We make equipment for restaurants and sell it through dealers, who also install and repair it. They ask for a delivery robot with three trays that carries dishes from kitchen to table by itself; we plan for 300 a year.

1. It carries 60 kg: 15 kg on each tray and 15 kg on top of the base.
2. Each of these four surfaces has at least 350 x 270 mm clear, with 150 mm of free height under each tray. Dishes must not slide off the trays.
3. It is no wider than 460 mm anywhere, with its wheels at any angle, and no higher than 1,200 mm. It turns on the spot within a circle of 800 mm.
4. It drives at up to 1.2 m/s on level floors. Full, it climbs a dry ramp of 1 in 12 and crosses a 5 mm sill.
5. It runs 10 hours on a charge and uses the 29.2 V, 5 A charger that our dealers stock.
6. It watches for people and chairs over at least 220 degrees, to the front and both sides.
7. A stop button works whatever the software does. From 0.8 m/s, full, the robot then stops within 400 mm on dry or wet tiles.
8. Guests lean on it: 200 N down on the top tray's front edge, or 200 N level near its top, must not damage it.
9. A drink spilled on any surface must not reach the electrics.
10. Dealers change the battery and the electronics from one side, with hand tools, while the robot stands on its wheels.
11. Empty, it weighs no more than 55 kg, so that two people can lift it.
12. It costs no more than 3,000 euros to build, with no more than 10,000 euros of special tooling.

## Design

**What the restaurant asks of it**

I plan for 45 kg empty, so 105 kg full. Rolling resistance is taken as 15 N. The cases that decide sizes are the ramp, an emergency stop, and a hand on the top tray or head. Below, x runs rearward from the drive axle.

**Turning between tables**

1. *Two driven wheels in the middle, a castor near each corner.* With the driven axle at the rear castors' place, 198 mm back, the front corners would sweep a circle of about 970 mm. With the axle in the middle, the head's rear corners sweep most, about 695 mm.

2. *The body stands on its castors, and the drive wheels are sprung.* With rigid drive wheels and castors 3 mm short of the floor, the robot would nod, and the top tray would move 3 x 920/168 = 16 mm each way.

3. *Each wheel trails on a rocker.* The pivot is 138 mm ahead of the axle and 123 mm high. A 3 N/mm spring, shortened from 94 to 66 mm, gives about 85 N. At the tyre that is 85 x 183/138 = 113 N, or about 135 N with the rocker's weight. Pulling adds 0.89 N of tyre load per newton of pull; braking takes the same away. A pivot behind the wheel would brake harder, but braking would then press the tyres down and help to lift the full robot's rear castors, at about 200 N. So the pivot stays ahead, and stronger springs must make up for the longer stop.

4. *The tyre runs between the rocker's two bushes.* The hub reaches from 84 to 170 mm off the centre line and the tyre's middle is at 136. The 12 mm pin is held in both walls of a 3 mm steel housing. Rubber buffers end the swing at 4 degrees up and 5 down, about 10 and 12 mm at the tyre.

**What each axis needs and has**

| Axis | Needs | Has |
|---|---|---|
| Drive wheel, 140 mm | ramp: (86 + 15)/2 x 0.07 = 3.5 N m; 164 rpm | hub motor, 4.5 N m rated, 12 peak; 150 W/4.5 N m = 33 rad/s, or 318 rpm; two 6003 bearings; axle flats in an 8 mm arm |
| Castor | about 190 N on average, full | 75 kg |
| Scanner | its own rotor | built-in motor |

On the ramp each tyre carries 135 + 0.89 x 50 = 180 N, so it needs a friction of 0.28.

**Holding four loads in a narrow body**

5. *Two side frames and a rear column.* A 40 x 20 x 1.5 column alone would let the top tray's front edge sink about 15 mm under a hand and 15 kg of dishes. Frames of 30 x 20 x 1.5 steel tube carry the trays further forward and leave the front open. Their rear corners are solid, because this tube doesn't bend to a 23 mm centre radius.

6. *Aluminium trays, 470 x 315 mm.* In steel of the same thickness the three would weigh about 9 kg instead of 3, high up. The top tray overhangs its brackets by 233 mm. With 200 N at the middle of its edge, the 4 x 18 mm rims and 2 mm floor see about 62 MPa, and dishes add 11. At a corner one rim takes nearly double, at most 2 x 62 + 11 = 135 MPa; yield is about 190. Rims 15 mm high would see up to 2 x 90 + 16 = 196 MPa there, and rims of 2 mm about 240 from the hand alone. The front bracket at that corner takes 200 x 458/217 + 74 = 496 N, up to 4 mm off the middle of its upright leg. At 3 mm thick it sees 496 x 4/16.5 = 120 MPa beside its screw, with yield at 170; at 2 mm it would see about 300.

7. *The head stands on four M5 screws, in two rows 53 mm apart.* A 200 N push 100 mm above them pulls two screws with 100 x 200/53/2 = 190 N each. The rear row sits in two stubs behind the cross bar.

**Seeing out, keeping drinks out**

8. *A slot round the base's front.* The scanner looks out between 204 and 252 mm high. The slot's back wall is a blunt wedge, which leaves 250 degrees free. A depth camera looks through a window below it.

9. *The deck is a closed roof.* It is seam welded to the shell, and its rear edge folds down over the rear panel. An O-ring, squeezed from 2.5 to 2 mm, seals each frame bolt; a 1.4 mm spacer and the rivet nut's 0.6 mm head take the bolt's preload past it.

**Power, stopping and service from the rear**

10. *Eight lithium iron phosphate cells in series.* At 3.65 V each they suit the 29.2 V charger. 614 Wh, used down to 15%, last 10.4 hours at an estimated 50 W.

11. *The stop button has two contacts.* One opens the motor driver's enable input. The other drops the contactor and a relay that shorts the motors. A switch at the rear opens that short, so a dead robot can be wheeled away.

12. *The electronics ride on a drawer above the battery.* Both come out through the rear.

**Making**

- Shell, chassis and sheet brackets: laser-cut, folded steel, 1.5 to 5 mm, powder coated; battery straps and front stop are zinc plated. A moulded shell would use up the tooling money. Folding asks for plain bends and for wider holes where a pattern spans them.
- Frames, column, cross bar: stock tube, sawn or bent, welded.
- Trays: laser-cut floors with flush studs, laser welded into bent flat bar.
- Pins, posts, guides and camera housing: turned. Head cheeks and frame corners: milled.
- Drawer and head hood: laser-cut, folded aluminium.
- Rockers: laser-cut 8 mm arms, welded to hubs of sawn tube. Springs: coiled.
- Windows: laser-cut acrylic. Two circuit boards: etched and populated.
- Bought: hub motors, castors, bushes, buffers, battery, scanner, cameras, computer, motor driver, contactor, relay, switches, screens, speakers, fan, connectors and fasteners.

**Cables**

- Motor leads hang in a loop for the rockers' swing and enter through glands in the floor plate.
- Head leads run up the column, in nylon bushes.
- The rear panel's two looms end in plugs keyed apart, with service loops.

**Assembly**

1. Weld and coat the chassis, shell, frames, trays and head.
2. Pin in the rockers; fit the carriers, whose nuts load the springs, then the castors.
3. Fit battery straps, front stop, sensors and posts.
4. Bolt the frames to the deck, set in the trays from the top down, and screw on the head.
5. Lower the body over the chassis and screw it from below.
6. Slide in the electronics, plug in and close the rear panel, then fit battery and hatch.

For service, four screws free the hatch and the battery slides out. Six more free the panel; two thumb screws, the plugs, the motor leads' clips and the stop lead's terminals free the drawer.

**Check against the brief**

1. Load, 60 kg: to be tested.
2. Surfaces: met. The worst is the top tray, 395 x 307 mm in front of the head; the least free height is 169 mm. The tray rims stand 16 mm above the floors.
3. Size: met. 412 mm wide with castors turned outward, 1,082 mm high, 695 mm circle. A turned castor stands 26.5 mm outside the base, where a foot may be. A skirt near the floor must enclose the turned castors and push feet aside.
4. Speed and ramp: met by calculation, on a dry ramp. Sill: to be tested; it needs a friction of about 0.45.
5. Ten hours: to be tested, with little in hand. Charger: met.
6. View: met, 250 degrees.
7. Stop button: met by its circuit. Dry stop, at a friction of 0.7: 117 N/105 kg = 1.1 m/s², about 290 mm, to be tested. Wet stop: missed; at a friction of 0.3 it takes about 520 mm, so on wet floors it must keep below about 0.7 m/s. Stronger springs must raise each tyre's load to at least 105 x 0.8/2 x (1/0.3 + 0.89) = 177 N, to be tested on wet tiles. Under 45 kg they would leave the empty robot's castors 45 x 9.81 - 2 x 177 = 87 N, too little to keep the front ones down on a ramp, so they need the heavier base of point 8. With its motors shorted the robot still creeps on a ramp, so it parks on level floors. Each drive wheel needs a spring-applied brake of at least 86/2 x 0.07 = 3 N m, with a hand release. Holding both open takes more than the 614 x 0.85/10 - 50 = 2 W that ten hours leave to spare, so the battery must grow.
8. Leaning down: met by calculation, also for a hand at a corner of the tray's edge, with at most 135 MPa in the rim and 120 in the bracket. Level push: missed. The head's screws hold 200 N, but the narrow base doesn't: with wheels held, the empty robot tips at no more than about 85 N at the head, 60 N if it has just reversed, and 70 N sideways on the top tray. The base must be wider, longer and heavier; even 55 kg on the full 460 mm tips sideways at 55 x 9.81 x 230/930 = 133 N, so the buyer must say which limit gives way.
9. Spills: missed at the scanner slot, elsewhere to be tested. A drink that runs over the deck's front edge drips past the open slot and can splash in, and the slot's level floor has a 58 mm hole round the scanner's 46 mm head. The slot's roof must get a drip edge, and the hole a raised collar below the scanner's view.
10. Service from one side: met, from the rear, for the battery, the rear panel, the drawer and the head, whose four screws are reached from below, behind the top tray. Missed for the scanner and the depth camera: they lie under the body, whose screws go in from below. A nose screwed on together with the slot's floor, and sealed against drips, could free them from the front; would dealers accept that?
11. Mass: met on the estimate, about 47 kg as drawn. That is 2 kg over the plan and makes the full robot 2% heavier than in the sums above. It leaves 8 kg for the heavier base, the brakes and the larger battery.
12. Cost: not costed. Folded sheet, stock tube, catalogue motors and the absence of moulds serve it. Quotes for 300 a year must show, before release, whether build and tooling keep to 3,000 and 10,000 euros.

The model that follows has none of these changes yet. Base, skirt, springs, brakes, battery, the slot's drip edge and collar, and the way out for scanner and depth camera hold up its release; the base's new mass sets springs and brakes.

design.py (build123d, millimetres) builds the pieces and their assembly, and ends with product, the parts list, where each made piece names the folder of its shop programs. Its other words: bodies: what moves as one, the first standing still; joins: how the copies of a body hold; joints: a tree, each at 0 in the pose drawn; stops: copies that meet at the end of a range; rolls: how it runs on the floor; springs: their two ends; cables: drawn only; order: each copy with the way it comes from, and how far; show: about six seconds of the product at work; along: threaded on before the wire is fixed; carries: the load of its use; yearly: how many are made in a year; spec: the ratings, loads, sizes and flows of such a product; drives: what moves each axis; tools: tool points with their payload. Part 1 of 4:

FILE: design.py
"""Restaurant delivery robot. The front is toward -x, its left toward -y; the origin is on the floor between the drive wheels."""
import math

from build123d import *


# Base shell
WIDTH, FRONT, REAR = 359, -255, 254
HALF = WIDTH / 2
SHELL_Z, SHELL_H, SKIN = 105, 241, 1.5
NOSE_R = 18
SLOT_LOW, SLOT_HIGH, SLOT_END = 99, 147, -23  # heights above the shell's lower edge
WEDGE_X, WEDGE_HALF, WEDGE_LAND = -162, 50, 5
WINDOW_W, WINDOW_H, WINDOW_Z = 80, 30, 26.5
PANE_LAP, PANE_T = 6, 2
FLANGE = 22
DECK_T = 2
DECK_Z = SHELL_Z + SHELL_H + DECK_T
LIP_H, LIP_PLAY = 12, 1.5  # the deck's rear edge is folded down over the rear panel, so that spills run off outside
FOOT_X, FOOT_Y, FOOT_W, FOOT_LEG = (-119, 124), 156, 36, 32  # on the wheel housings, and on the floor plate by the rear castors
FOOT_SLOT, FOOT_WASHER = (11, 8), (15, 5.3, 2)  # the feet's M5 have 3 of play lengthwise and 1.5 across, under DIN 7349 washers
BRACKET_T = 2
PANEL_T, PANEL_H = 2, SHELL_H - DECK_T
PANEL_SCREWS = [(y, z) for y in (-168, 168) for z in (20, 120, 220)]
BREAKER_AT, BOARD_FUSE_AT, SOCKET_AT, FUSE_AT, ANTENNA_AT, FAN_AT = (-85, 205), (-45, 205), (-112, 145), (-142, 145), (45, 205), (100, 144)  # on the rear panel
RELEASE_AT = (108, 203)  # the brake release, above the fan
STOP_HOLE, BUSHING_HOLE, SOCKET_HOLE = 22.3, 12.2, 16.2  # IEC 60947-5-1 button, M12 bushings, GX16 socket
HATCH, HATCH_WAY, HATCH_MIDDLE, HATCH_PITCH = (190, 100), (156, 90), (0, 51), (174, 70)  # the battery goes in and out here
HATCH_LUG, INLET_Z, INLET_SLOT, INLET_PITCH, INLET_ROWS = (18, 26), 64, 64, 72, 6
VENT_W, VENT_PITCH = 4, 8

# Chassis
FLOOR_T, CARRIER_T = 5, 2
FLOOR_Z, FLOOR_TOP = SHELL_Z, SHELL_Z + FLOOR_T
FLOOR_PLAY, NOSE_PLAY = 3, 4  # the welded shell holds 2 across and 3 lengthwise, and is set by its rear
FLOOR_REAR, FLOOR_TAIL = REAR - BRACKET_T, 110  # only the middle of the rear edge reaches the hatch's lugs
CASTOR_X, CASTOR_Y, CASTOR_D, CASTOR_TREAD, CASTOR_TRAIL = 198, 141, 70, 24, 30
CASTOR_PLATE, CASTOR_PITCH, CASTOR_T, CASTOR_RACE = (78, 68), (62, 50), 2.5, 54  # the castor's top plate
CASTOR_AXLE_Z = CASTOR_D / 2 - FLOOR_Z
WHEEL_D, WHEEL_W, WHEEL_Y = 140, 44, 136
AXLE_Z = WHEEL_D / 2
CARRIER_L, CARRIER_H, CARRIER_OUT = 174, 67, 166
CARRIER_IN, CARRIER_EAR, CARRIER_HOLE_X, CARRIER_HOLE_Y, TYRE_ROOM = 56, 110, 101, (66, 148), 7
BOSS_RELIEF, BOSS_RELIEF_R = (50, 4), 2  # the hub motor's bearing boss dips through the carrier's floor as the wheel drops
WELL_X, WELL_Y, WELL_T, WELL_H = (-156, 82), (82, 172), 3, 48  # inside the wheel housings, which close wheels and rockers off from the electrics
ROOF_Z, ROOF_HOLE_Y = FLOOR_TOP + WELL_H + WELL_T, 100
UPPER_Z, UPPER_T, UPPER_X, UPPER_W = 197, 3, (-115, 232), 240
RUNNER_Y, RUNNER_END, TONGUE, TONGUE_Y, TONGUE_PLAY, EAR, EAR_Y = 135, 90, (12, 30), 40, 0.5, 12, 70  # the upper plate is a drawer
POST_D, POSTS = 16, [(232, -92), (232, 92)]
END_THREAD, END_DRILL, LEAD_IN = 13, 17, 0.5  # M6 in the ends of the posts
GLAND_HOLE, GLAND_THREAD, GLANDS = 16.2, 15, [(128, -92), (128, 92)]  # beside the battery
CLIP_X, BATTERY_CLIP_X, CLIP_OUT = 195, 179, 7.5  # edge clips hold the motors' and the battery's leads so far off the upper plate's sides

# Rockers and hub motors. The chassis stands on its four castors; each drive wheel trails on a rocker, and a spring presses it down with 113 N.
# The pivot lies high, so the tyre gains load as it pulls and sheds load as it brakes, and no skid lifts the rear castors
PIVOT_X, PIVOT_Z = -138, 123
WHEEL_UP, WHEEL_DOWN = 4, 5  # degrees to the buffers: 10 up and 12 down at the tyre
ARM_T, ARM_Y, ARM_BOSS = 8, 100, 15  # ARM_Y is the outer face, on which the motor's collar seats
ARM_KNEE, ARM_LAND, ARM_TONGUE = (62, -10), 15, (12.4, 8, 10)  # the tongue's root, tip and height
SPRING_X, SPRING_Y, SPRING_Z = 45, ARM_Y - ARM_T / 2, 92
SPRING_D, SPRING_WIRE, SPRING_COILS, SPRING_FREE = 20, 2.2, 14, 94  # 3 N/mm, 85 N as fitted
SPRING_L = FLOOR_TOP + WELL_H - SPRING_Z
GUIDE_D, GUIDE_L, GUIDE_LEAD, GUIDE_SPIGOT, GUIDE_HOLE = 14, 16, 2, 8, 8.3
PIN_D, PIN_SPIGOT, PIN_PLAY, PIN_OUT, SPIGOT_L = 12, 10, 0.05, 0.5, 6.5
GROOVE_D, GROOVE_W, GROOVE_GAP = 8, 1.1, 0.3  # DIN 6799, size 8
BUSH_D, BUSH_L, BUSH_FLANGE, BUSH_T = 14, 15, 20, 1  # plastic flanged bush 12 x 14 x 15, pressed into H7
HUB_D, HUB_WALL, HUB_L, HUB_HOLE = 20, 3.5, 86.5, 20.3  # 1.5 of end play
BUFFER_X, BUFFER_D, BUFFER_TIP, BUFFER_H, BUFFER_STUD = -5, 20, 16.8, 10, 15
AXLE_D, AXLE_COLLAR, AXLE_THREAD, AXLE_FLATS, AXLE_END, AXLE_PLAY = 17, 24, 16, 14, 78, 0.3  # M16 x 1.5 with two flats
DRUM_D, STATOR_D, STACK = 114, 100, 22
DRUM_WALL = 4  # 3 of it are the steel liner that carries the magnets' flux

# Battery, sensors and electronics
BATTERY, BATTERY_X = (300, 145, 80), 40  # 32 cells 32700 of 3.2 V and 6 Ah, 8 in series by 4, and their board
BATTERY_PLAY, BATTERY_SOCKET_Z, HANDLE, HANDLE_Z = 1.5, 66, (30, 110, 10), 45
STRAP_X, STRAP_W = (-55, 68), 22
PAD, PAD_R, PAD_T, PAD_SQUEEZE, PAD_Z = (20, 84), 2, 10, 3, 16
END_STOP_X, PUSHER_X = (BATTERY_X + way * (BATTERY[0] / 2 + PAD_T - PAD_SQUEEZE) for way in (-1, 1))
END_STOP_W, END_STOP_H, END_STOP_FOOT, END_STOP_HOLE, END_STOP_PITCH = 140, 98, 26, 16, 60
PUSHER_W, PUSHER_H, PUSHER_FOOT = 90, 28, 17
LIDAR_X, LIDAR_HOLE, LIDAR_HEAD, LIDAR_TOP = -198, 58, 46, 247
LIDAR_BODY, LIDAR_H, LIDAR_PITCH = 56, 54, 44
STAND_H, STAND_HALF, STAND_X, STAND_HOLES = 36, 50, (-48, 32), [(x, y) for x in (-28, 20) for y in (-63, 63)]
DEPTH_CAMERA, DEPTH_X, DEPTH_PITCH = (22, 76, 25), -37, 50
ELECTRONICS_Z = UPPER_Z + UPPER_T
COMPUTER, COMPUTER_AT, COMPUTER_PITCH = (116, 116, 44), (-50, 0), (75, 75)  # VESA 75
DRIVER, DRIVER_AT, DRIVER_PITCH = (98, 150, 31), (115, -40), (70, 120)
CONTACTOR, CONTACTOR_AT, BUS, BUS_AT, SMALL_PITCH = (40, 40, 45), (200, -45), (24, 44, 20), (205, 45), (0, 28)
RELAY, RELAY_AT = (40, 56, 45), (15, -95)
LOOM_SOCKET, LOOM_X, LOOM_Y = (38, 38, 22), 198, 92  # the rear panel's two looms plug in here, just inside the opening
SUPPLY_NOSE, BRAKE_NOSE, NOSE_H, PLUG_H, PLUG_OUT, PLUG_PLAY, TERMINAL_IN, TERMINAL_PITCH = (26, 16), (32, 12), 10, 16, 8, 0.2, 13, 6  # neither plug fits the other's socket
LATCH_W, LATCH_T, LATCH_DROP, LATCH_BARB = 8, 1.2, 6, 0.6
LOOP_X, LOOP_Y, LOOP_Z, LOOP_BEND = 110, 150, (314, 298), 30  # each loom runs forward and back in a service loop
BOARD_T, BOARD_R, BOARD_HOLE, STANDOFF = 1.6, 3, 3.2, 10
BOARD_Z = UPPER_Z + STANDOFF
POWER_BOARD, POWER_AT, POWER_PITCH = (110, 76), (118, 79), (100, 66)
POWER_PLUGS = {"supply": (46, 10), "computer": (-46, -17), "head": (-46, 0), "lidar": (-46, 17), "fan": (-28, 31), "control": (-8, 31), "stop": (14, 31), "coil": (33, 31)}
CONTROL_BOARD, CONTROL_AT, CONTROL_PITCH = (80, 52), (0, 90), (70, 42)
CONTROL_PLUGS = {"power": (33, 0), "can": (14, -19), "battery": (-1, -19), "serial": (-16, -19)}

# Rack
TUBE_H, TUBE_W, TUBE_WALL, TUBE_R = 30, 20, 1.5, 2
FRAME_Y = HALF - TUBE_W / 2
FRAME_TOP, CORNER_R = 985, 38
CORNER_X, CORNER_Z = REAR - CORNER_R, FRAME_TOP - CORNER_R
BOW_TOP, BOW_ARCS = 96, [(145, 48), (600, 17), (1800, 10)]  # the level run, then radius and angle of each arc
BOW_SLOPE = sum(angle for _, angle in BOW_ARCS)
BOW_TRIM = 6
FRAME_BOLTS = (-10, 90, 190)
SEAL_BORE, SEAL_CORD, SEAL_HOLE = 11, 2.5, 15.8  # an O-ring in the deck round each frame bolt, squeezed by 20% and filling 85%
FRAME_NUT_HEAD, FRAME_HOLE, FRAME_BOLT_L = 0.6, 7, 25  # the bolts are tightened to 6 N m
SPACER_D, SPACER_T = 10, DECK_T - FRAME_NUT_HEAD  # inside each O-ring; it takes the bolt's preload from the rivet nut's head
BACKING_T, BACKING_END, BACKING_OUT = 3, 16, 6.5  # a strip under the side panel's flange spans the O-rings' holes
COLUMN_W = 40
BAR_X, BAR_TOP = REAR - TUBE_W / 2, 937
NUT_HEAD = 0.5  # a rivet nut stands so far off its tube
INSIDE = HALF - TUBE_W - NUT_HEAD
BAR_L = 309  # it leaves room for the lugs and their screws
LUG_DROPS, LUG_EDGE, LUG_LEG, LUG_Y, LUG_SLOT = (37, 7), 7, 30, 140, 9  # below the cross bar's top
CABLE_HOLE, CABLE_Y, HEAD_BOLT_Y, KEY_HOLE = 15, 9, 78, 11
STUB_L, STUB_HOLE = 54, 43  # two stubs behind the cross bar carry the head's overhang
TRAY_L, TRAY_RIM, TRAY_FRONT_R, TRAY_REAR_R = 470, 18, 20, 10  # the top tray's rim ends 1 below the head's floor
TRAY_T, RIM_T = 2, 4  # the rim bears 200 N on the top tray's front edge
TRAY_GAP, TRAY_SEAM = 2, 0.2  # room to the welded frames and to the column
TRAY_W = WIDTH - 2 * (TUBE_W + TRAY_GAP)
TRAY_X = REAR - TUBE_W - TRAY_GAP - TRAY_L / 2
TRAY_Z = (534, 735, 918)
TRAY_FRONT_FIX = (-179.5, -106.5, 3)
ANGLE_L, ANGLE_H, ANGLE_W, ANGLE_T, FIX_DROP = 16, 12, 30, 3, 7.5  # one bracket bears a hand at the top tray's corner
STUD_HOLE, STUD_IN = 7, 19  # the trays' M4 studs have 1.5 of play all round
TAB, TAB_T, TAB_HOLE, TOP_TAB_Y = (34, 24.5), 3, (7, 14.5), 120  # ledges for the trays' rear corners

# Head
HEAD_Z, HEAD_H, HEAD_W, HEAD_FRONT, HEAD_REAR = BAR_TOP + BRACKET_T, 103, 192, 160, 338
FACE_LEAN, BACK_LEAN, HEAD_R = 19, 31, 5
HOOD_T, CHEEK_T, CHEEK_R = 2, 5, 4
HOOD_W = HEAD_W - 2 * CHEEK_T
HEAD_X = 235  # the camera's axis, and the origin of the head's pieces
HOOD_RETURNS, HOOD_SCREW_X, HOOD_SCREW_Y = (188, 308), (180, 317), 70
FACE_PANEL, FACE_UP = (178, 96, 1.5), 56
FACE_DISPLAY, FACE_WINDOW = (174, 92, 5), (168, 84)
TOUCH_SCREEN, TOUCH_WINDOW, TOUCH_UP = (165, 100, 5), (155, 87), 64
HOUSING_D, HOUSING_H, HOUSING_EDGE = 65, 40, 0.5
HOUSING_BORE, HOUSING_ROOF, HOUSING_EYE, HOUSING_PCD, HOUSING_THREAD, HOUSING_DRILL = 52, 5, 28, 58.5, 8, 11
GLASS_D, GLASS_SEAT, CAMERA_PITCH = 38, 38.4, 24
INTERFACE_BOARD, INTERFACE_X, INTERFACE_PITCH = (42, 100), 212, (34, 92)
SPEAKER, SPEAKER_PITCH, SPEAKERS = 40, 33, [(282, -42), (282, 42)]
STOP_X, STOP_Z = 262, 992  # the stop button is on the right cheek, at a hand's height

# Catalogue units: stop button, brake release and fan
EMERGENCY_STOP_D = 22  # threaded body in the hole
EMERGENCY_STOP_COLLAR = 29.5  # collar diameter
EMERGENCY_STOP_COLLAR_H = 11  # collar height
EMERGENCY_STOP_HEAD = 40  # mushroom head diameter
EMERGENCY_STOP_HEAD_H = 19  # head height
EMERGENCY_STOP_RISE = 39  # head's top above the panel, without a key
EMERGENCY_STOP_TRAVEL = 5  # travel to the latch
EMERGENCY_STOP_KEY_D = 0  # lock barrel in the head, 0 for twist release
EMERGENCY_STOP_PANEL = 2  # panel thickness that it is drawn for
EMERGENCY_STOP_MAX_PANEL = 5  # thickest panel
EMERGENCY_STOP_NUT = 29  # fixing ring diameter
EMERGENCY_STOP_NUT_H = 6  # fixing ring height
EMERGENCY_STOP_DEEP = 47  # depth behind the panel's front, without solder tabs
EMERGENCY_STOP_BLOCK_W = 10  # width of one contact block
EMERGENCY_STOP_BLOCK_L = 38  # length of the contact blocks
EMERGENCY_STOP_BLOCKS = 2  # contact blocks side by side
EMERGENCY_STOP_SCREW = 5.5  # head of a terminal screw, turned from behind (0: solder tabs)
EMERGENCY_STOP_TERM_W = 0  # solder tab's width (0: screw terminals)
EMERGENCY_STOP_TERM_T = 0  # solder tab's thickness
EMERGENCY_STOP_TERM_L = 0  # solder tab's length
RELEASE_A, RELEASE_PLATE = 48, 5  # front plate, square, and its thickness
RELEASE_E, RELEASE_CENTRE = 36, 10  # fixing holes apart, both ways; panel hole for the shaft
RELEASE_SHAFT, RELEASE_SHAFT_OUT = 5, 18  # the shaft's square, and its end above the panel
RELEASE_B, RELEASE_BASE = 43, 18  # switch body, square; depth of its indexing part
RELEASE_STAGE, RELEASE_STAGES = 9.6, 3  # contact stages, two poles each
RELEASE_GRIP, RELEASE_KNOB_D, RELEASE_KNOB_H, RELEASE_SEAT = 34, 29, 20, 1.5  # knob, and its seat in the plate
RELEASE_ANGLES, RELEASE_SINK, RELEASE_THREAD = (0, 60), 2.5, 13  # run and release; counterbores and threads of the fixing screws
FAN_S = 60  # side of the square frame
FAN_T = 15  # depth of the frame
FAN_P = 50  # pitch of the four screw holes
FAN_HOLE = 4.3  # screw hole
FAN_FL = 7.5  # thickness of each of the two flanges
FAN_BORE = 57  # air duct's inner diameter
FAN_HUB = 29  # rotor hub's diameter
FAN_BLADES = 7  # blades
FAN_ARMS = 3  # struts that hold the motor
FAN_ARM = 2.4  # depth of the struts
FAN_WIRE = 1.2  # lead's outer diameter

# Holes for screws, clinch nuts and rivet nuts, by thread
CLEAR = {3: 3.4, 4: 4.5, 5: 5.5, 6: 6.6}
WIDE = {4: 5, 5: 6.5, 6: 7.5}  # where the pattern spans welds or folds
CLINCH = {4: 5.4, 5: 6.4, 6: 8.7}
RIVET = {4: 6, 6: 9}
CORE = {3: 2.5, 6: 5}
STANDOFF_D = 4.2
UP, DOWN = (Align.CENTER, Align.CENTER, Align.MIN), (Align.CENTER, Align.CENTER, Align.MAX)
SIDES = (-1, 1)


def sin(angle):
    return math.sin(math.radians(angle))


def cos(angle):
    return math.cos(math.radians(angle))


def tan(angle):
    return math.tan(math.radians(angle))


def grid(centre, pitch):
    """The corners of a rectangle of holes, or the two ends of a row."""
    return sorted({(centre[0] + i * pitch[0] / 2, centre[1] + j * pitch[1] / 2) for i in SIDES for j in SIDES})


def outline(corners, plane=Plane.XY):
    """A polygon; a third number rounds that corner."""
    with BuildSketch(plane) as sketch:
        Polygon(*[corner[:2] for corner in corners], align=None)
        for corner in corners:
            if len(corner) == 3:
                fillet(sketch.vertices().sort_by_distance((*corner[:2], 0))[0], corner[2])
    return sketch.sketch


def folded(line, thickness, plane=Plane.XY, radius=None):
    """The section of bent sheet whose metal lies to the left of the line; radius is the inner one."""
    inner, outer = radius or thickness, (radius or thickness) + thickness
    points, near, far = [Vector(*p) for p in line], [], []
    ways = [(b - a).normalized() for a, b in zip(points, points[1:])]
    for point, before, after in zip(points, ways[:1] + ways, ways + ways[-1:]):
        shift = Vector(-before.Y - after.Y, before.X + after.X) * (thickness / (1 + before.dot(after)))
        turn = before.cross(after).Z
        radii = ((), ()) if abs(turn) < 1e-9 else ((outer,), (inner,)) if turn > 0 else ((inner,), (outer,))
        near.append((point.X, point.Y, *radii[0]))
        far.append(((point + shift).X, (point + shift).Y, *radii[1]))
    return outline(near + far[::-1], plane)


def circles(d, points, plane=Plane.XY):
    with BuildSketch(plane) as sketch:
        with Locations(*points):
            Circle(d / 2)
    return sketch.sketch


def grille(centre, d, plane=Plane.XY):
    """Vent slots that fill a circle."""
    rows = int(d / VENT_PITCH)
    with BuildSketch(plane) as sketch:
        for row in range(rows):
            off = (row - (rows - 1) / 2) * VENT_PITCH
            with Locations((centre[0], centre[1] + off)):
                SlotOverall(round(2 * math.sqrt((d / 2) ** 2 - off ** 2)) - VENT_W / 2, VENT_W)
    return sketch.sketch


def tube(w, h, plane=Plane.XY):
    with BuildSketch(plane) as sketch:
        RectangleRounded(w, h, TUBE_R)
        RectangleRounded(w - 2 * TUBE_WALL, h - 2 * TUBE_WALL, TUBE_R - TUBE_WALL, mode=Mode.SUBTRACT)
    return sketch.sketch


def blind_hole(d, thread, depth):
    """Half the section of a tapped hole that runs down from z = 0, with the drill's point."""
    core = CORE[d]
    return [(0, 0), (d / 2, 0), (d / 2, -thread), (core / 2, -thread), (core / 2, -depth), (0, -depth - core / 2 / tan(59))]


def turned(corners):
    """The solid that a half section (radius, z) sweeps about z."""
    with BuildPart() as solid:
        revolve(outline(corners, Plane.XZ), Axis.Z)
    return solid.part


def aim(point, way):
    """A place whose z axis points that way."""
    return Plane(point, z_dir=way).location


# ---------------------------------------------------------------- chassis
CASTORS = [(x * CASTOR_X, y * CASTOR_Y) for x in SIDES for y in SIDES]
CASTOR_HOLES = [hole for castor in CASTORS for hole in grid(castor, CASTOR_PITCH)]
CARRIER_HOLES = [(x * CARRIER_HOLE_X, y) for x in SIDES for y in CARRIER_HOLE_Y]
CARRIER_STUDS = [(x, side * y) for side in SIDES for x, y in CARRIER_HOLES if x > WELL_X[1] or y < WELL_Y[0]]  # three a side: the floor plate is notched over the fourth hole
STRAP_HOLES = [(x, side * ROOF_HOLE_Y) for side in SIDES for x in STRAP_X]
BUFFERS, SPRINGS = (grid((x, 0), (0, 2 * SPRING_Y)) for x in (BUFFER_X, SPRING_X))  # the lower buffers stand under the springs
CARRIER_FLOOR = FLOOR_Z - CARRIER_H + CARRIER_T
END_STOP_HOLES = grid((END_STOP_X - END_STOP_HOLE, 0), (0, END_STOP_PITCH))
STAND_FEET = [(LIDAR_X + x, y) for x, y in STAND_HOLES]
FRONT_FEET, REAR_FEET = (grid((x, 0), (0, 2 * FOOT_Y)) for x in FOOT_X)
LOOMS = grid((LOOM_X, 0), (0, 2 * LOOM_Y))
UNIT_HOLES = [*grid(COMPUTER_AT, COMPUTER_PITCH), *grid(DRIVER_AT, DRIVER_PITCH), *[hole for at in (CONTACTOR_AT, BUS_AT, RELAY_AT, *LOOMS) for hole in grid(at, SMALL_PITCH)]]
BOARD_HOLES = [*grid(POWER_AT, POWER_PITCH), *grid(CONTROL_AT, CONTROL_PITCH)]
PIVOT = (PIVOT_X, PIVOT_Z - FLOOR_TOP)  # in a wheel housing
HUB_Y = (sum(WELL_Y) - HUB_L) / 2
PIN_L = WELL_Y[1] - WELL_Y[0] + WELL_T + PIN_OUT
GROOVE_Z = -WELL_T - GROOVE_GAP


def foot_slots(points, plane=Plane.XY):
    with BuildSketch(plane) as sketch:
        with Locations(*points):
            SlotOverall(*FOOT_SLOT)
    return sketch.sketch


def make_floor_plate():
    y, rear = SKIN + FLOOR_PLAY - HALF, REAR - SKIN - FLOOR_PLAY
    half = [(FRONT + SKIN + NOSE_PLAY, y, NOSE_R - SKIN), (rear, y, 3), (rear, -FLOOR_TAIL - FLOOR_REAR + rear), (FLOOR_REAR, -FLOOR_TAIL)]
    with BuildPart() as plate:
        extrude(outline(half + [(x, -y, *r) for x, y, *r in half[::-1]]), FLOOR_T)
        with BuildSketch():  # notches under the wheel housings
            with Locations(*grid((sum(WELL_X) / 2, 0), (0, WIDTH))):
                RectangleRounded(WELL_X[1] - WELL_X[0], 2 * (HALF - WELL_Y[0]), 2.5)
        extrude(amount=FLOOR_T, mode=Mode.SUBTRACT)
        for d, holes in ((CLINCH[6], CASTOR_HOLES), (6, CARRIER_STUDS), (CLINCH[5], STAND_FEET + END_STOP_HOLES), (CLEAR[6], POSTS), (GLAND_HOLE, GLANDS)):
            extrude(circles(d, holes), FLOOR_T, mode=Mode.SUBTRACT)
        extrude(foot_slots(REAR_FEET), FLOOR_T, mode=Mode.SUBTRACT)
    return plate.part


def folded_housing(side):
    """An upturned channel on the floor plate, at the robot's own x and y, before the pin's holes are reamed."""
    inner, outer, roof = side * WELL_Y[0], side * WELL_Y[1], Plane.XY.offset(WELL_H)
    line = [(inner, 0), (inner, WELL_H), (outer, WELL_H), (outer, 0)][::side]
    with BuildPart() as housing:
        extrude(folded(line, WELL_T, Plane.YZ.offset(WELL_X[0])), WELL_X[1] - WELL_X[0], dir=(1, 0, 0))
        for d, holes in ((CLINCH[6], BUFFERS), (CLINCH[5], STRAP_HOLES), (GUIDE_HOLE, SPRINGS)):
            extrude(circles(d, [hole for hole in holes if hole[1] * side > 0], roof), WELL_T, mode=Mode.SUBTRACT)
        extrude(foot_slots([FRONT_FEET[side > 0]], roof), WELL_T, mode=Mode.SUBTRACT)
    return housing.part


def wheel_housing(side):
    with BuildPart() as housing:
        add(folded_housing(side))
        for d, y in zip((PIN_SPIGOT, PIN_D), WELL_Y):
            extrude(circles(d, [PIVOT], Plane.XZ.offset(-side * y)), WELL_T, both=True, mode=Mode.SUBTRACT)
    return housing.part


def make_left_wheel_housing():
    return wheel_housing(-1)


def make_right_wheel_housing():
    return wheel_housing(1)


def make_housing_end_wall():
    """Flat; origin in the middle of its lower edge."""
    y, top = (WELL_Y[1] - WELL_Y[0]) / 2 + WELL_T, WELL_H + WELL_T
    with BuildPart() as wall:
        extrude(outline([(-y, 0), (y, 0), (y, top, 2 * WELL_T), (-y, top, 2 * WELL_T)]), BRACKET_T)
    return wall.part


def make_hatch_lug():
    """Stands on the floor plate's rear edge and takes a lower screw of the hatch."""
    with BuildPart() as lug:
        with BuildSketch():
            RectangleRounded(*HATCH_LUG, 1.5, align=(Align.CENTER, Align.MIN))
        extrude(amount=BRACKET_T)
        with Locations((0, HATCH_MIDDLE[1] - HATCH_PITCH[1] / 2)):
            Hole(CLINCH[4] / 2)
    return lug.part


def make_rocker_arm():
    """Flat; origin on the pivot. Its back and its tail each come level as they meet their buffer, and its tongue stands in the spring."""
    axle, (x, seat), (root, tip, height) = (-PIVOT_X, AXLE_Z - PIVOT_Z), (SPRING_X - PIVOT_X, SPRING_Z - PIVOT_Z), ARM_TONGUE
    heel, r = axle[1] - ARM_BOSS, ARM_BOSS - 1
    back = [(u, (FLOOR_TOP + WELL_H - BUFFER_H - PIVOT_Z) / cos(WHEEL_UP) - u * tan(WHEEL_UP), 6) for u in (BUFFER_X - PIVOT_X + way * ARM_LAND for way in (1, -1))]
    tail = [(u, (CARRIER_FLOOR + BUFFER_H - PIVOT_Z) / cos(WHEEL_DOWN) + u * tan(WHEEL_DOWN), 4) for u in (x - ARM_LAND, x + ARM_LAND)]
    tongue = [(x + ARM_LAND, seat, 3), (x + root / 2, seat), (x + tip / 2, seat + height, 2), (x - tip / 2, seat + height, 2), (x - root / 2, seat), (x - ARM_LAND, seat, 4)]
    with BuildPart() as arm:
        extrude(outline([(-ARM_BOSS, -ARM_BOSS, r), (ARM_BOSS, -ARM_BOSS), (*ARM_KNEE, 10), (axle[0] - ARM_BOSS, heel, 12), (axle[0] + ARM_BOSS, heel, 12), *tail, *tongue, *back, (-ARM_BOSS, ARM_BOSS, r)]), ARM_T)
        Hole(HUB_HOLE / 2)
        with BuildSketch():  # the flats take the motor's torque
            with Locations(axle):
                Circle((AXLE_THREAD + AXLE_PLAY) / 2)
                Rectangle(2 * AXLE_THREAD, AXLE_FLATS + AXLE_PLAY, mode=Mode.INTERSECT)
        extrude(amount=ARM_T, mode=Mode.SUBTRACT)
    return arm.part


def make_rocker_hub():
    with BuildPart() as hub:
        add(ring(HUB_D, BUSH_D, HUB_L))
        chamfer(hub.edges().filter_by(GeomType.CIRCLE).sort_by(SortBy.RADIUS)[:2], LEAD_IN)
    return hub.part


def make_wheel_spring():
    return ring(SPRING_D, SPRING_D - 2 * SPRING_WIRE, SPRING_L)


def make_spring_guide():
    """It hangs in the spring's upper end; origin on the shoulder, which lies under the housing's roof."""
    with BuildPart() as guide:
        Cylinder(GUIDE_D / 2, GUIDE_L, align=DOWN)
        chamfer(guide.edges().group_by(Axis.Z)[0], GUIDE_LEAD)
        Cylinder(GUIDE_SPIGOT / 2, WELL_T, align=UP)
        chamfer(guide.edges().group_by(Axis.Z)[-1], LEAD_IN)
    return guide.part


def make_rocker_pin():
    """Origin on the shoulder, which stops on the housing's inner wall."""
    with BuildPart() as pin:
        Cylinder((PIN_D - PIN_PLAY) / 2, PIN_L, align=UP)
        chamfer(pin.edges().filter_by(GeomType.CIRCLE), LEAD_IN)
        Cylinder((PIN_SPIGOT - PIN_PLAY) / 2, SPIGOT_L, align=DOWN)
        chamfer(pin.edges().group_by(Axis.Z)[0], LEAD_IN)
        with Locations((0, 0, GROOVE_Z - GROOVE_W)):
            add(ring(PIN_D, GROOVE_D, GROOVE_W), mode=Mode.SUBTRACT)
    return pin.part


def make_drive_carrier():
    """A hat section under the floor plate, round the drive wheel."""
    x, out = CARRIER_L / 2, CARRIER_OUT - BRACKET_T
    hat = [(-CARRIER_EAR, -CARRIER_T), (-x, -CARRIER_T), (-x, -CARRIER_H), (x, -CARRIER_H), (x, -CARRIER_T), (CARRIER_EAR, -CARRIER_T)]
    with BuildPart() as carrier:
        extrude(folded(hat, CARRIER_T, Plane.XZ.offset(-out)), out - CARRIER_IN)
        with BuildSketch(Plane.XY.offset(-CARRIER_H)):  # the tyre comes through here
            with Locations((0, out)):
                RectangleRounded(WHEEL_D + 2 * TYRE_ROOM, 2 * (out - WHEEL_Y + TYRE_ROOM) + WHEEL_W, 4)
            with Locations((0, WHEEL_Y - WHEEL_W / 2 - TYRE_ROOM)):
                RectangleRounded(BOSS_RELIEF[0], 2 * BOSS_RELIEF[1], BOSS_RELIEF_R)
        extrude(amount=CARRIER_T, mode=Mode.SUBTRACT)
        with Locations(*CARRIER_HOLES):  # four, so that one piece serves both sides
            Hole(WIDE[6] / 2)
        with Locations(*grid((0, SPRING_Y), (2 * SPRING_X, 0))):  # the rear one takes the lower buffer
            Hole(CLINCH[6] / 2)
    return carrier.part


def make_carrier_guard():
    with BuildPart() as guard:
        with BuildSketch():
            RectangleRounded(CARRIER_L, CARRIER_H, 1.5)
        extrude(amount=BRACKET_T)
    return guard.part


def tapped_bar(d, length):
    with BuildPart() as bar:
        Cylinder(d / 2, length, align=UP)
        chamfer(bar.edges().filter_by(GeomType.CIRCLE), LEAD_IN)
        with Locations(Location((0, 0, length)), Location((0, 0, 0), (180, 0, 0))):
            add(turned(blind_hole(6, END_THREAD, END_DRILL)), mode=Mode.SUBTRACT)
    return bar.part


def make_chassis_post():
    return tapped_bar(POST_D, UPPER_Z - FLOOR_TOP)


def ring(outer, inner, height):
    with BuildPart() as part:
        Cylinder(outer / 2, height, align=UP)
        Hole(inner / 2)
    return part.part


def make_upper_plate():
    """A drawer for the electronics: its runners slide on the wheel housings, its tongues go into the battery stop, and its ears lie on the posts."""
    (front, rear), y, drop = UPPER_X, UPPER_W / 2, UPPER_Z - ROOF_Z
    tongue = [(front, TONGUE_Y - TONGUE[1] / 2), (front - TONGUE[0], TONGUE_Y - TONGUE[1] / 2, 6), (front - TONGUE[0], TONGUE_Y + TONGUE[1] / 2, 6), (front, TONGUE_Y + TONGUE[1] / 2)]
    half = [*tongue, (front, y), (rear + EAR, y, 10), (rear + EAR, EAR_Y, 5), (rear, EAR_Y, 3)]
    inside = RUNNER_Y - UPPER_T
    with BuildPart() as plate:
        extrude(outline(half + [(x, -y, *r) for x, y, *r in half[::-1]]), UPPER_T, dir=(0, 0, 1))
        extrude(folded([(-inside, -drop), (-inside, 0), (inside, 0), (inside, -drop)], UPPER_T, Plane.YZ.offset(front)), RUNNER_END - front, dir=(1, 0, 0))
        for d, holes in ((WIDE[6], POSTS), (CLEAR[4], UNIT_HOLES), (STANDOFF_D, BOARD_HOLES)):
            extrude(circles(d, holes), UPPER_T, mode=Mode.SUBTRACT)
    return plate.part


def hat(inside, height, reach):
    """The section of a hat bracket that stands on z = 0, across y; inside and height are its inner sizes."""
    return folded([(-reach, 0), (-inside, 0), (-inside, height), (inside, height), (inside, 0), (reach, 0)], BRACKET_T, Plane.YZ)


def make_battery_strap():
    with BuildPart() as strap:  # from one wheel housing to the other; the battery slides in under it
        extrude(hat(BATTERY[1] / 2 + BATTERY_PLAY, FLOOR_TOP + BATTERY[2] + BATTERY_PLAY - ROOF_Z, ROOF_HOLE_Y + 10), STRAP_W / 2, both=True)
        with GridLocations(0, 2 * ROOF_HOLE_Y, 1, 2):
            Hole(WIDE[5] / 2)
    return strap.part


def make_battery_stop():
    """Origin on its heel; the foot points away from the battery, and the slots take the upper plate's tongues."""
    with BuildPart() as stop:
        extrude(folded([(0, END_STOP_H), (0, 0), (END_STOP_FOOT, 0)], BRACKET_T, Plane.XZ), END_STOP_W / 2, both=True)
        with Locations(*grid((END_STOP_HOLE, 0), (0, END_STOP_PITCH))):
            Hole(CLEAR[5] / 2)
        with BuildSketch(Plane.YZ):
            with Locations(*grid((0, UPPER_Z + UPPER_T / 2 - FLOOR_TOP), (2 * TONGUE_Y, 0))):
                RectangleRounded(TONGUE[1] + 4 * TONGUE_PLAY, UPPER_T + 2 * TONGUE_PLAY, 1)
        extrude(amount=BRACKET_T, mode=Mode.SUBTRACT)
    return stop.part


def make_battery_pusher():
    """Stands on the hatch, whose screws draw it against the battery."""
    with BuildPart() as pusher:
        extrude(hat(PUSHER_W / 2, REAR + PANEL_T - PUSHER_X - BRACKET_T, PUSHER_W / 2 + PUSHER_FOOT), PUSHER_H / 2, both=True)
    return pusher.part


def make_battery_pad():
    with BuildPart() as pad:  # at its free thickness, which the battery squeezes by 30%
        with BuildSketch():
            RectangleRounded(*PAD, PAD_R)
        extrude(amount=PAD_T)
    return pad.part


def make_lidar_bracket():
    """Origin under the lidar's axis; the depth camera hangs under its front edge."""
    with BuildPart() as bracket:
        extrude(Pos(STAND_X[0]) * hat(STAND_HALF - BRACKET_T, STAND_H - BRACKET_T, STAND_HOLES[-1][1] + 10), STAND_X[1] - STAND_X[0])
        with Locations(*STAND_HOLES):
            Hole(WIDE[5] / 2, 2 * BRACKET_T)
        with Locations(*grid((0, 0), (LIDAR_PITCH, LIDAR_PITCH)), *grid((DEPTH_X, 0), (0, DEPTH_PITCH))):
            Hole(CLEAR[3] / 2)
    return bracket.part


# ---------------------------------------------------------------- shell; its side panels, nose and brow share an origin in the middle of its underside
WEDGE = [(SLOT_END, HALF - SKIN), (WEDGE_X, WEDGE_HALF), (WEDGE_X, -WEDGE_HALF), (SLOT_END, SKIN - HALF)]
WEDGE_BACK = [(x + WEDGE_LAND, y) for x, y in WEDGE]
BEND = 2 * SKIN  # outer radius of the shell's folds
FAN_HOLES, RELEASE_HOLES, HATCH_SCREWS = grid(FAN_AT, (FAN_P, FAN_P)), grid(RELEASE_AT, (RELEASE_E, RELEASE_E)), grid(HATCH_MIDDLE, HATCH_PITCH)
LOWER_HATCH_SCREWS, UPPER_HATCH_SCREWS = HATCH_SCREWS[0::2], HATCH_SCREWS[1::2]


def make_left_side_panel():
    top, back = SHELL_H - BEND, REAR - BEND
    wall = [(FRONT + NOSE_R, 0), (back, 0), (back, top - SKIN), (back - SKIN, top - SKIN), (back - SKIN, top), (FRONT, top),
            (FRONT, SLOT_HIGH), (SLOT_END, SLOT_HIGH), (SLOT_END, SLOT_LOW), (FRONT + NOSE_R, SLOT_LOW)]
    with BuildPart() as side:
        extrude(outline(wall, Plane.XZ.offset(HALF)), SKIN, dir=(0, 1, 0))
        # the flange under the deck, and the one that takes the rear panel
        extrude(folded([(FLANGE - HALF, SHELL_H), (-HALF, SHELL_H), (-HALF, top - 1)], SKIN, Plane.YZ.offset(FRONT)), back - SKIN - FRONT, dir=(1, 0, 0))
        extrude(folded([(back - 1, -HALF), (REAR, -HALF), (REAR, FLANGE - HALF)], SKIN), top - SKIN, dir=(0, 0, 1))
        extrude(circles(FRAME_HOLE, [(x, -FRAME_Y) for x in FRAME_BOLTS], Plane.XY.offset(SHELL_H)), -SKIN, mode=Mode.SUBTRACT)
        extrude(circles(CLINCH[4], [p for p in PANEL_SCREWS if p[0] < 0], Plane.YZ.offset(REAR)), -SKIN, mode=Mode.SUBTRACT)
    return side.part


def make_right_side_panel():
    with BuildPart() as side:
        mirror(make_left_side_panel(), Plane.XZ)
    return side.part


def make_backing_strip():
    """Flat; origin on the middle frame bolt, with the side panel's wall toward +y."""
    width = FLANGE - TUBE_W / 2 + BACKING_OUT
    with BuildPart() as strip:
        with BuildSketch():
            with Locations((0, BACKING_OUT - width / 2)):
                RectangleRounded(FRAME_BOLTS[-1] - FRAME_BOLTS[0] + 2 * BACKING_END, width, 2)
        extrude(amount=BACKING_T)
        with Locations(*[(x - FRAME_BOLTS[1], 0) for x in FRAME_BOLTS]):
            Hole(FRAME_HOLE / 2)
    return strip.part


def make_nose_panel():
    with BuildPart() as nose:
        with BuildSketch():
            RectangleRounded(-2 * FRONT, WIDTH, NOSE_R)
            RectangleRounded(-2 * (FRONT + SKIN), WIDTH - 2 * SKIN, NOSE_R - SKIN, mode=Mode.SUBTRACT)
            split(bisect_by=Plane.YZ.offset(FRONT + NOSE_R), keep=Keep.BOTTOM)
        extrude(amount=SLOT_LOW)
        with BuildSketch(Plane.YZ.offset(FRONT)):
            with Locations((0, WINDOW_Z)):
                RectangleRounded(WINDOW_W, WINDOW_H, 1)
        extrude(amount=SKIN, mode=Mode.SUBTRACT)
    return nose.part


def make_brow_panel():
    """The upper front, folded under as the slot's roof."""
    inner = HALF - SKIN
    with BuildPart() as brow:
        extrude(folded([(FRONT, SHELL_H), (FRONT, SLOT_HIGH), (SLOT_END + WEDGE_LAND, SLOT_HIGH)], SKIN, Plane.XZ), inner, both=True)
        extrude(outline(WEDGE_BACK, Plane.XY.offset(SLOT_HIGH)), SKIN, dir=(0, 0, 1), mode=Mode.SUBTRACT)
        with BuildSketch(Plane.YZ.offset(FRONT)):  # notches for the side panels' flanges
            with Locations((-inner, SHELL_H), (inner, SHELL_H)):
                Rectangle(2 * (FLANGE - SKIN) + 0.4, 2 * BEND)
        extrude(amount=SKIN, mode=Mode.SUBTRACT)
    return brow.part


def make_slot_floor():
    inner, r = HALF - SKIN, NOSE_R - SKIN
    with BuildPart() as floor:
        extrude(outline([(FRONT + SKIN, inner, r), (FRONT + SKIN, -inner, r), *WEDGE_BACK[::-1]]), SKIN, dir=(0, 0, 1))
        with Locations((LIDAR_X, 0)):
            Hole(LIDAR_HOLE / 2)
    return floor.part


def make_slot_wall():
    with BuildPart() as wall:
        extrude(folded(WEDGE, SKIN), SLOT_HIGH - SLOT_LOW, dir=(0, 0, 1))
    return wall.part


def make_shell_foot():
    """Origin at its screw; it lies against the side panel toward +y."""
    wall = HALF - SKIN - FOOT_Y
    with BuildPart() as foot:
        extrude(folded([(wall - FOOT_LEG, 0), (wall, 0), (wall, FOOT_LEG)], BRACKET_T, Plane.YZ), FOOT_W / 2, both=True)
        Hole(CLINCH[5] / 2)
    return foot.part


def pane(w, h, t, r):
    with BuildPart() as part:
        with BuildSketch():
            RectangleRounded(w, h, r)
        extrude(amount=t)
    return part.part


def make_front_window():
    return pane(WINDOW_W + 2 * PANE_LAP, WINDOW_H + 2 * PANE_LAP, PANE_T, 3)


def make_rear_panel():
    """Flat, seen from behind: x across the robot, y up."""
    with BuildPart() as panel:
        with BuildSketch():
            RectangleRounded(WIDTH, PANEL_H, 1.5, align=(Align.CENTER, Align.MIN))
            RectangleRounded(HATCH_WAY[0], 2 * HATCH_WAY[1], 5, mode=Mode.SUBTRACT)
        extrude(amount=PANEL_T)
        extrude(grille(FAN_AT, FAN_BORE - 1), PANEL_T, mode=Mode.SUBTRACT)
        for d, holes in ((WIDE[4], PANEL_SCREWS + LOWER_HATCH_SCREWS), (CLEAR[4], FAN_HOLES + RELEASE_HOLES), (CLINCH[4], UPPER_HATCH_SCREWS), (SOCKET_HOLE, [SOCKET_AT]),
                         (RELEASE_CENTRE, [RELEASE_AT]), (BUSHING_HOLE, [BREAKER_AT, FUSE_AT, BOARD_FUSE_AT, ANTENNA_AT])):
            extrude(circles(d, holes), PANEL_T, mode=Mode.SUBTRACT)
    return panel.part


def make_battery_hatch():
    """It lies on the rear panel, and has the same origin."""
    with BuildPart() as hatch:
        with BuildSketch():
            RectangleRounded(*HATCH, 5, align=(Align.CENTER, Align.MIN))
            with Locations((0, INLET_Z)):  # air inlet
                with GridLocations(INLET_PITCH, VENT_PITCH, 2, INLET_ROWS):
                    SlotOverall(INLET_SLOT, VENT_W, mode=Mode.SUBTRACT)
        extrude(amount=PANEL_T)
        with Locations(*HATCH_SCREWS):
            Hole(WIDE[4] / 2)
    return hatch.part


# ---------------------------------------------------------------- deck, frames and trays
FRAME_HOLES = [(x, side * FRAME_Y) for side in SIDES for x in FRAME_BOLTS]
BOW_FIXES = [(x, z - FIX_DROP) for x, z in zip(TRAY_FRONT_FIX, TRAY_Z)]
CABLE_WAYS = grid((BAR_X, 0), (0, 2 * CABLE_Y))
LUG_FIXES = [(BAR_X, BAR_TOP - drop) for drop in LUG_DROPS]
BAR_Z = BAR_TOP - TUBE_H / 2
TAB_X, TAB_Y = REAR - TUBE_W - TAB_HOLE[1], HALF - TUBE_W - TAB_HOLE[1]
TRAY_STUDS = [grid((x, 0), (0, 2 * (INSIDE - STUD_IN))) + grid((TAB_X, 0), (0, 2 * y)) for x, y in zip(TRAY_FRONT_FIX, (TAB_Y, TAB_Y, TOP_TAB_Y))]
POST_X = REAR - TUBE_H / 2
BOW_START = (CORNER_X, FRAME_TOP - TUBE_H / 2)


def bow_end():
    """Where the last arc of the bow's centre line ends, as x and z."""
    x, z, slope = BOW_START[0] - BOW_TOP, BOW_START[1], 0
    for radius, angle in BOW_ARCS:
        x, z, slope = x - radius * (sin(slope + angle) - sin(slope)), z - radius * (cos(slope) - cos(slope + angle)), slope + angle
    return x, z


BOW_LEG = (bow_end()[1] - DECK_Z) / sin(BOW_SLOPE)  # the straight run down to the deck
BOW_FOOT = bow_end()[0] - BOW_LEG * cos(BOW_SLOPE)
RAIL_START = BOW_FOOT + TUBE_H / 2 / sin(BOW_SLOPE) + TUBE_H / 2 / tan(BOW_SLOPE)
RAIL_END = REAR - TUBE_H


def make_deck():
    lip = REAR + PANEL_T + LIP_PLAY
    with BuildPart() as deck:
        extrude(folded([(FRONT, 0), (lip, 0), (lip, DECK_T - LIP_H)], DECK_T, Plane.XZ), HALF, both=True)
        with Locations(*CABLE_WAYS):  # into the column
            Hole(CABLE_HOLE / 2)
        with Locations(*FRAME_HOLES):
            Hole(SEAL_HOLE / 2)
    return deck.part


def make_column():
    with BuildPart() as column:
        extrude(tube(TUBE_W, COLUMN_W), BAR_TOP - TUBE_H - DECK_Z)
    return column.part


def make_cross_bar():
    """Along y, about its middle."""
    with BuildPart() as bar:
        extrude(tube(TUBE_W, TUBE_H, Plane.XZ), BAR_L / 2, both=True)
        with GridLocations(0, 2 * CABLE_Y, 1, 2):
            Hole(CABLE_HOLE / 2)
        with GridLocations(0, 2 * HEAD_BOLT_Y, 1, 2):
            Hole(CLEAR[5] / 2)
            Cylinder(KEY_HOLE / 2, TUBE_H, align=DOWN, mode=Mode.SUBTRACT)  # the head's screws go in through the lower wall
        extrude(circles(RIVET[4], grid((0, 0), (2 * LUG_Y, 0)), Plane.YZ.offset(TUBE_W / 2)), -TUBE_WALL, mode=Mode.SUBTRACT)
    return bar.part


def make_head_stub():
    """Along x from the cross bar's rear face."""
    with BuildPart() as stub:
        extrude(tube(TUBE_H, TUBE_W, Plane.YZ), STUB_L)
        with Locations((STUB_HOLE, 0)):
            Hole(WIDE[5] / 2)
            Cylinder(KEY_HOLE / 2, TUBE_W, align=DOWN, mode=Mode.SUBTRACT)
    return stub.part


def make_left_cross_bar_lug():
    """It is screwed to the post on the bench, and to the cross bar from behind; origin on the post's nuts, level with the bar's middle."""
    heel, low = TUBE_W / 2 + NUT_HEAD + BRACKET_T, TUBE_H / 2 - LUG_DROPS[0] - LUG_EDGE
    with BuildPart() as lug:
        extrude(folded([(1 - TUBE_W / 2, 0), (heel, 0), (heel, LUG_LEG)], BRACKET_T), TUBE_H / 2 - 1, both=True)
        with BuildSketch(Plane.XZ):  # the tail for the lower screw
            with Locations((0, low)):
                RectangleRounded(2 * LUG_EDGE, -low, TUBE_R, align=(Align.CENTER, Align.MIN))
        extrude(amount=-BRACKET_T)
        extrude(circles(WIDE[4], [(0, z - BAR_Z) for _, z in LUG_FIXES], Plane.XZ), -BRACKET_T, mode=Mode.SUBTRACT)
        with BuildSketch(Plane.YZ.offset(heel)):  # the slot takes up the weldments' heights
            with Locations((INSIDE - LUG_Y, 0)):
                SlotOverall(LUG_SLOT, WIDE[4], 90)
        extrude(amount=-BRACKET_T, mode=Mode.SUBTRACT)
    return lug.part


def make_right_cross_bar_lug():
    with BuildPart() as lug:
        mirror(make_left_cross_bar_lug(), Plane.XZ)
    return lug.part


def make_left_bow():
    """Origin on the centre line, at the upper end."""
    with BuildPart() as bow:
        with BuildLine(Plane.XZ) as path:
            run = Line((0, 0), (-BOW_TOP, 0))
            for radius, angle in BOW_ARCS:
                run = JernArc(run @ 1, run % 1, radius, angle)
            Line(run @ 1, run @ 1 + (run % 1) * (BOW_LEG + BOW_TRIM))
        sweep(tube(TUBE_W, TUBE_H, Plane.YZ), path.line)
        split(bisect_by=Plane.XY.offset(DECK_Z - BOW_START[1]))
        holes = [(x - BOW_START[0], z - BOW_START[1]) for x, z in BOW_FIXES]
        extrude(circles(RIVET[4], holes, Plane.XZ.offset(-TUBE_W / 2)), TUBE_WALL, mode=Mode.SUBTRACT)
    return bow.part


def make_right_bow():
    with BuildPart() as bow:
        mirror(make_left_bow(), Plane.XZ)
    return bow.part

def make_left_post():
    with BuildPart() as post:
        extrude(tube(TUBE_H, TUBE_W), CORNER_Z - DECK_Z)
        holes = [(x - POST_X, z - DECK_Z) for x, z in LUG_FIXES]
        extrude(circles(RIVET[4], holes, Plane.XZ.offset(-TUBE_W / 2)), TUBE_WALL, mode=Mode.SUBTRACT)
    return post.part


def make_right_post():
    with BuildPart() as post:
        mirror(make_left_post(), Plane.XZ)
    return post.part


def make_frame_rail():
    """Along x, at the robot's own x; the front end is mitred to the bow."""
    with BuildPart() as rail:
        extrude(tube(TUBE_W, TUBE_H, Plane.YZ.offset(RAIL_END)), RAIL_START - TUBE_H - RAIL_END)
        split(bisect_by=Plane((RAIL_START, 0, 0), z_dir=(sin(BOW_SLOPE), 0, -cos(BOW_SLOPE))))
        extrude(circles(RIVET[6], [(x, 0) for x in FRAME_BOLTS], Plane.XY.offset(-TUBE_H / 2)), TUBE_WALL, mode=Mode.SUBTRACT)
    return rail.part


def make_frame_spacer():
    return ring(SPACER_D, CLEAR[6], SPACER_T)


def make_frame_corner():
    """A quarter ring, welded between bow and post."""
    with BuildPart() as corner:  # solid, because the tube doesn't bend so tightly
        with BuildSketch(Plane.XZ):
            with Locations((CORNER_R - TUBE_H / 2, TUBE_W / 2)):
                RectangleRounded(TUBE_H, TUBE_W, TUBE_R)
        revolve(axis=Axis.Z, revolution_arc=90)
    return corner.part


def tray_plan(inset):
    x, y = TRAY_L / 2 - inset, TRAY_W / 2 - inset
    return outline([(-x, -y, TRAY_FRONT_R - inset), (x, -y, TRAY_REAR_R - inset), (x, y, TRAY_REAR_R - inset), (-x, y, TRAY_FRONT_R - inset)])


def tray_floor(k):
    with BuildPart() as floor:
        extrude(tray_plan(RIM_T), TRAY_T)
        with Locations(*[(x - TRAY_X, y) for x, y in TRAY_STUDS[k]]):  # flush studs, which the paint covers
            Hole(4 / 2)
    return floor.part


def make_tray_floor():
    return tray_floor(0)


def make_middle_tray_floor():
    return tray_floor(1)


def make_top_tray_floor():
    return tray_floor(2)


def make_tray_rim():
    with BuildPart() as rim:
        extrude(tray_plan(0), TRAY_RIM)
        extrude(tray_plan(RIM_T), TRAY_RIM, mode=Mode.SUBTRACT)
        with Locations((TRAY_L / 2, 0, 0)):  # the strip's ends are welded together at the rear
            Box(4 * RIM_T, TRAY_SEAM, TRAY_RIM, align=UP, mode=Mode.SUBTRACT)
    return rim.part


def make_tray_tab():
    """Flat; origin at its hole, with the welded edge toward +y."""
    with BuildPart() as tab:
        (x0, x1), (y0, y1) = (-TAB_HOLE[0], TAB[0] - TAB_HOLE[0]), (TAB_HOLE[1] - TAB[1], TAB_HOLE[1])
        extrude(outline([(x0, y0, 5), (x1, y0, 5), (x1, y1), (x0, y1)]), TAB_T / 2, both=True)
        Hole(STUD_HOLE / 2)
    return tab.part


def make_tray_bracket():
    """A length of angle, lying on its long leg, on which the tray is set; origin on its heel."""
    t = ANGLE_T
    with BuildPart() as bracket:
        extrude(outline([(0, 0), (ANGLE_W, 0), (ANGLE_W, t), (t, t), (t, ANGLE_H), (0, ANGLE_H)], Plane.YZ), ANGLE_L / 2, both=True)
        extrude(circles(WIDE[4], [(0, FIX_DROP)], Plane.XZ), -t, mode=Mode.SUBTRACT)
        with Locations((0, STUD_IN)):
            Hole(STUD_HOLE / 2)
    return bracket.part


# ---------------------------------------------------------------- head; origin on its underside, below the camera
HEAD_CORNERS = [(HEAD_FRONT - HEAD_X, 0), (HEAD_REAR - HEAD_X, 0), (HEAD_REAR - HEAD_X - HEAD_H * tan(BACK_LEAN), HEAD_H), (HEAD_FRONT - HEAD_X + HEAD_H * tan(FACE_LEAN), HEAD_H)]
FACE = Plane((HEAD_CORNERS[0][0] + FACE_UP * sin(FACE_LEAN), 0, FACE_UP * cos(FACE_LEAN)), (0, -1, 0), (-cos(FACE_LEAN), 0, sin(FACE_LEAN)))
BACK = Plane((HEAD_CORNERS[1][0] - TOUCH_UP * sin(BACK_LEAN), 0, TOUCH_UP * cos(BACK_LEAN)), (0, 1, 0), (cos(BACK_LEAN), 0, sin(BACK_LEAN)))
HOOD_HOLES = [(x - HEAD_X, side * HOOD_SCREW_Y) for x in HOOD_SCREW_X for side in SIDES]
HOUSING_HOLES = [(HOUSING_PCD / 2 * cos(angle), HOUSING_PCD / 2 * sin(angle)) for angle in (90, 210, 330)]
CAMERA_HOLES = grid((0, 0), (0, CAMERA_PITCH))
HEAD_BOLTS = [(x - HEAD_X, side * HEAD_BOLT_Y) for x in (BAR_X, REAR + STUB_HOLE) for side in SIDES]
STOP_AT = (HEAD_X - STOP_X, STOP_Z - HEAD_Z)  # on the right cheek, seen from outside
INTERFACE_HOLES = grid((INTERFACE_X - HEAD_X, 0), INTERFACE_PITCH)
SPEAKER_HOLES = [(x - HEAD_X + k * SPEAKER_PITCH / 2, y + k * SPEAKER_PITCH / 2) for x, y in SPEAKERS for k in SIDES]


def make_head_hood():
    """Face, top and back in one fold, with returns underneath for the floor."""
    line = [(HOOD_RETURNS[1] - HEAD_X, 0), *HEAD_CORNERS[1:], HEAD_CORNERS[0], (HOOD_RETURNS[0] - HEAD_X, 0)]
    top = Plane.XY.offset(HEAD_H)
    with BuildPart() as hood:
        extrude(folded(line, HOOD_T, Plane.XZ, HEAD_R - HOOD_T), HOOD_W / 2, both=True)
        for plane, window in ((FACE, FACE_WINDOW), (BACK, TOUCH_WINDOW)):
            with BuildSketch(plane):
                RectangleRounded(*window, 2)
            extrude(amount=-HOOD_T, mode=Mode.SUBTRACT)
        extrude(circles(CLINCH[4], HOOD_HOLES), HOOD_T, mode=Mode.SUBTRACT)
        extrude(circles(CLEAR[3], HOUSING_HOLES + CAMERA_HOLES, top), -HOOD_T, mode=Mode.SUBTRACT)
        extrude(circles(12, [(0, 0)], top), -HOOD_T, mode=Mode.SUBTRACT)  # the camera's lead
    return hood.part


def make_left_cheek():
    """Flat, with its rounded outer face up."""
    with BuildPart() as cheek:
        extrude(outline([(*corner, HEAD_R) for corner in HEAD_CORNERS]), CHEEK_T)
        fillet(cheek.edges().group_by(Axis.Z)[-1], CHEEK_R)
    return cheek.part


def make_right_cheek():
    with BuildPart() as cheek:
        mirror(make_left_cheek(), Plane.YZ)
        with Locations(STOP_AT):
            Hole(STOP_HOLE / 2)
    return cheek.part


def make_head_floor():
    with BuildPart() as floor:
        with BuildSketch():
            with Locations((sum(HOOD_SCREW_X) / 2 - HEAD_X, 0)):
                RectangleRounded(HOOD_SCREW_X[1] - HOOD_SCREW_X[0] + 18, HOOD_W, 4)
            with Locations((BAR_X - HEAD_X, 0)):
                SlotCenterToCenter(2 * CABLE_Y, CABLE_HOLE + 4, 90, mode=Mode.SUBTRACT)
        extrude(amount=BRACKET_T)
        for x, y in SPEAKERS:
            extrude(grille((x - HEAD_X, y), SPEAKER - 6), BRACKET_T, mode=Mode.SUBTRACT)
        for d, holes in ((WIDE[4], HOOD_HOLES), (CLINCH[5], HEAD_BOLTS), (STANDOFF_D, INTERFACE_HOLES), (CLEAR[3], SPEAKER_HOLES)):
            extrude(circles(d, holes), BRACKET_T, mode=Mode.SUBTRACT)
    return floor.part


def make_face_panel():
    return pane(*FACE_PANEL, 4)


def make_camera_housing():
    with BuildPart() as housing:
        Cylinder(HOUSING_D / 2, HOUSING_H, align=UP)
        chamfer(housing.edges().group_by(Axis.Z)[-1], HOUSING_EDGE)
        Cylinder(HOUSING_BORE / 2, HOUSING_H - HOUSING_ROOF, align=UP, mode=Mode.SUBTRACT)
        with Locations((0, 0, HOUSING_H)):  # eye and seat of the window
            CounterBoreHole(HOUSING_EYE / 2, GLASS_SEAT / 2, PANE_T)
        with Locations(*[Location((x, y, 0), (180, 0, 0)) for x, y in HOUSING_HOLES]):
            add(turned(blind_hole(3, HOUSING_THREAD, HOUSING_DRILL)), mode=Mode.SUBTRACT)
    return housing.part


def make_camera_window():
    with BuildPart() as window:
        Cylinder(GLASS_D / 2, PANE_T, align=UP)
    return window.part


# ---------------------------------------------------------------- circuit boards
def bare_board(size, pitch):
    with BuildPart() as board:
        with BuildSketch():
            RectangleRounded(*size, BOARD_R)
        extrude(amount=BOARD_T)
        with GridLocations(*pitch, 2, 2):
            Hole(BOARD_HOLE / 2)
    return board.part


def make_power_board():
    return bare_board(POWER_BOARD, POWER_PITCH)


def make_control_board():
    return bare_board(CONTROL_BOARD, CONTROL_PITCH)


# ---------------------------------------------------------------- bought: hub motor, along z from the tyre's middle, outboard at +z
BEARING_Z, BEARING_D, BEARING_W = (-27, 12), 35, 10  # 6003


def make_hub_motor_axle():
    shoulder, end, collar, r = ARM_Y - WHEEL_Y, AXLE_END - WHEEL_Y, BEARING_Z[0] - 2, AXLE_THREAD / 2
    with BuildPart() as axle:
        revolve(outline([(4, end), (r - 1, end), (r, end + 1), (r, shoulder), (AXLE_COLLAR / 2, shoulder), (AXLE_COLLAR / 2, collar), (AXLE_D / 2, collar), (AXLE_D / 2, BEARING_Z[0] + BEARING_W),
                         (11, BEARING_Z[0] + BEARING_W), (11, BEARING_Z[1]), (AXLE_D / 2, BEARING_Z[1]), (AXLE_D / 2, BEARING_Z[1] + BEARING_W - 1), (0, BEARING_Z[1] + BEARING_W - 1), (0, -8), (4, -8)], Plane.XZ), Axis.Z)
        with Locations((0, 0, shoulder)):
            with GridLocations(0, AXLE_FLATS + 4, 1, 2):
                Box(AXLE_D, 4, shoulder - end, align=DOWN, mode=Mode.SUBTRACT)
    return axle.part
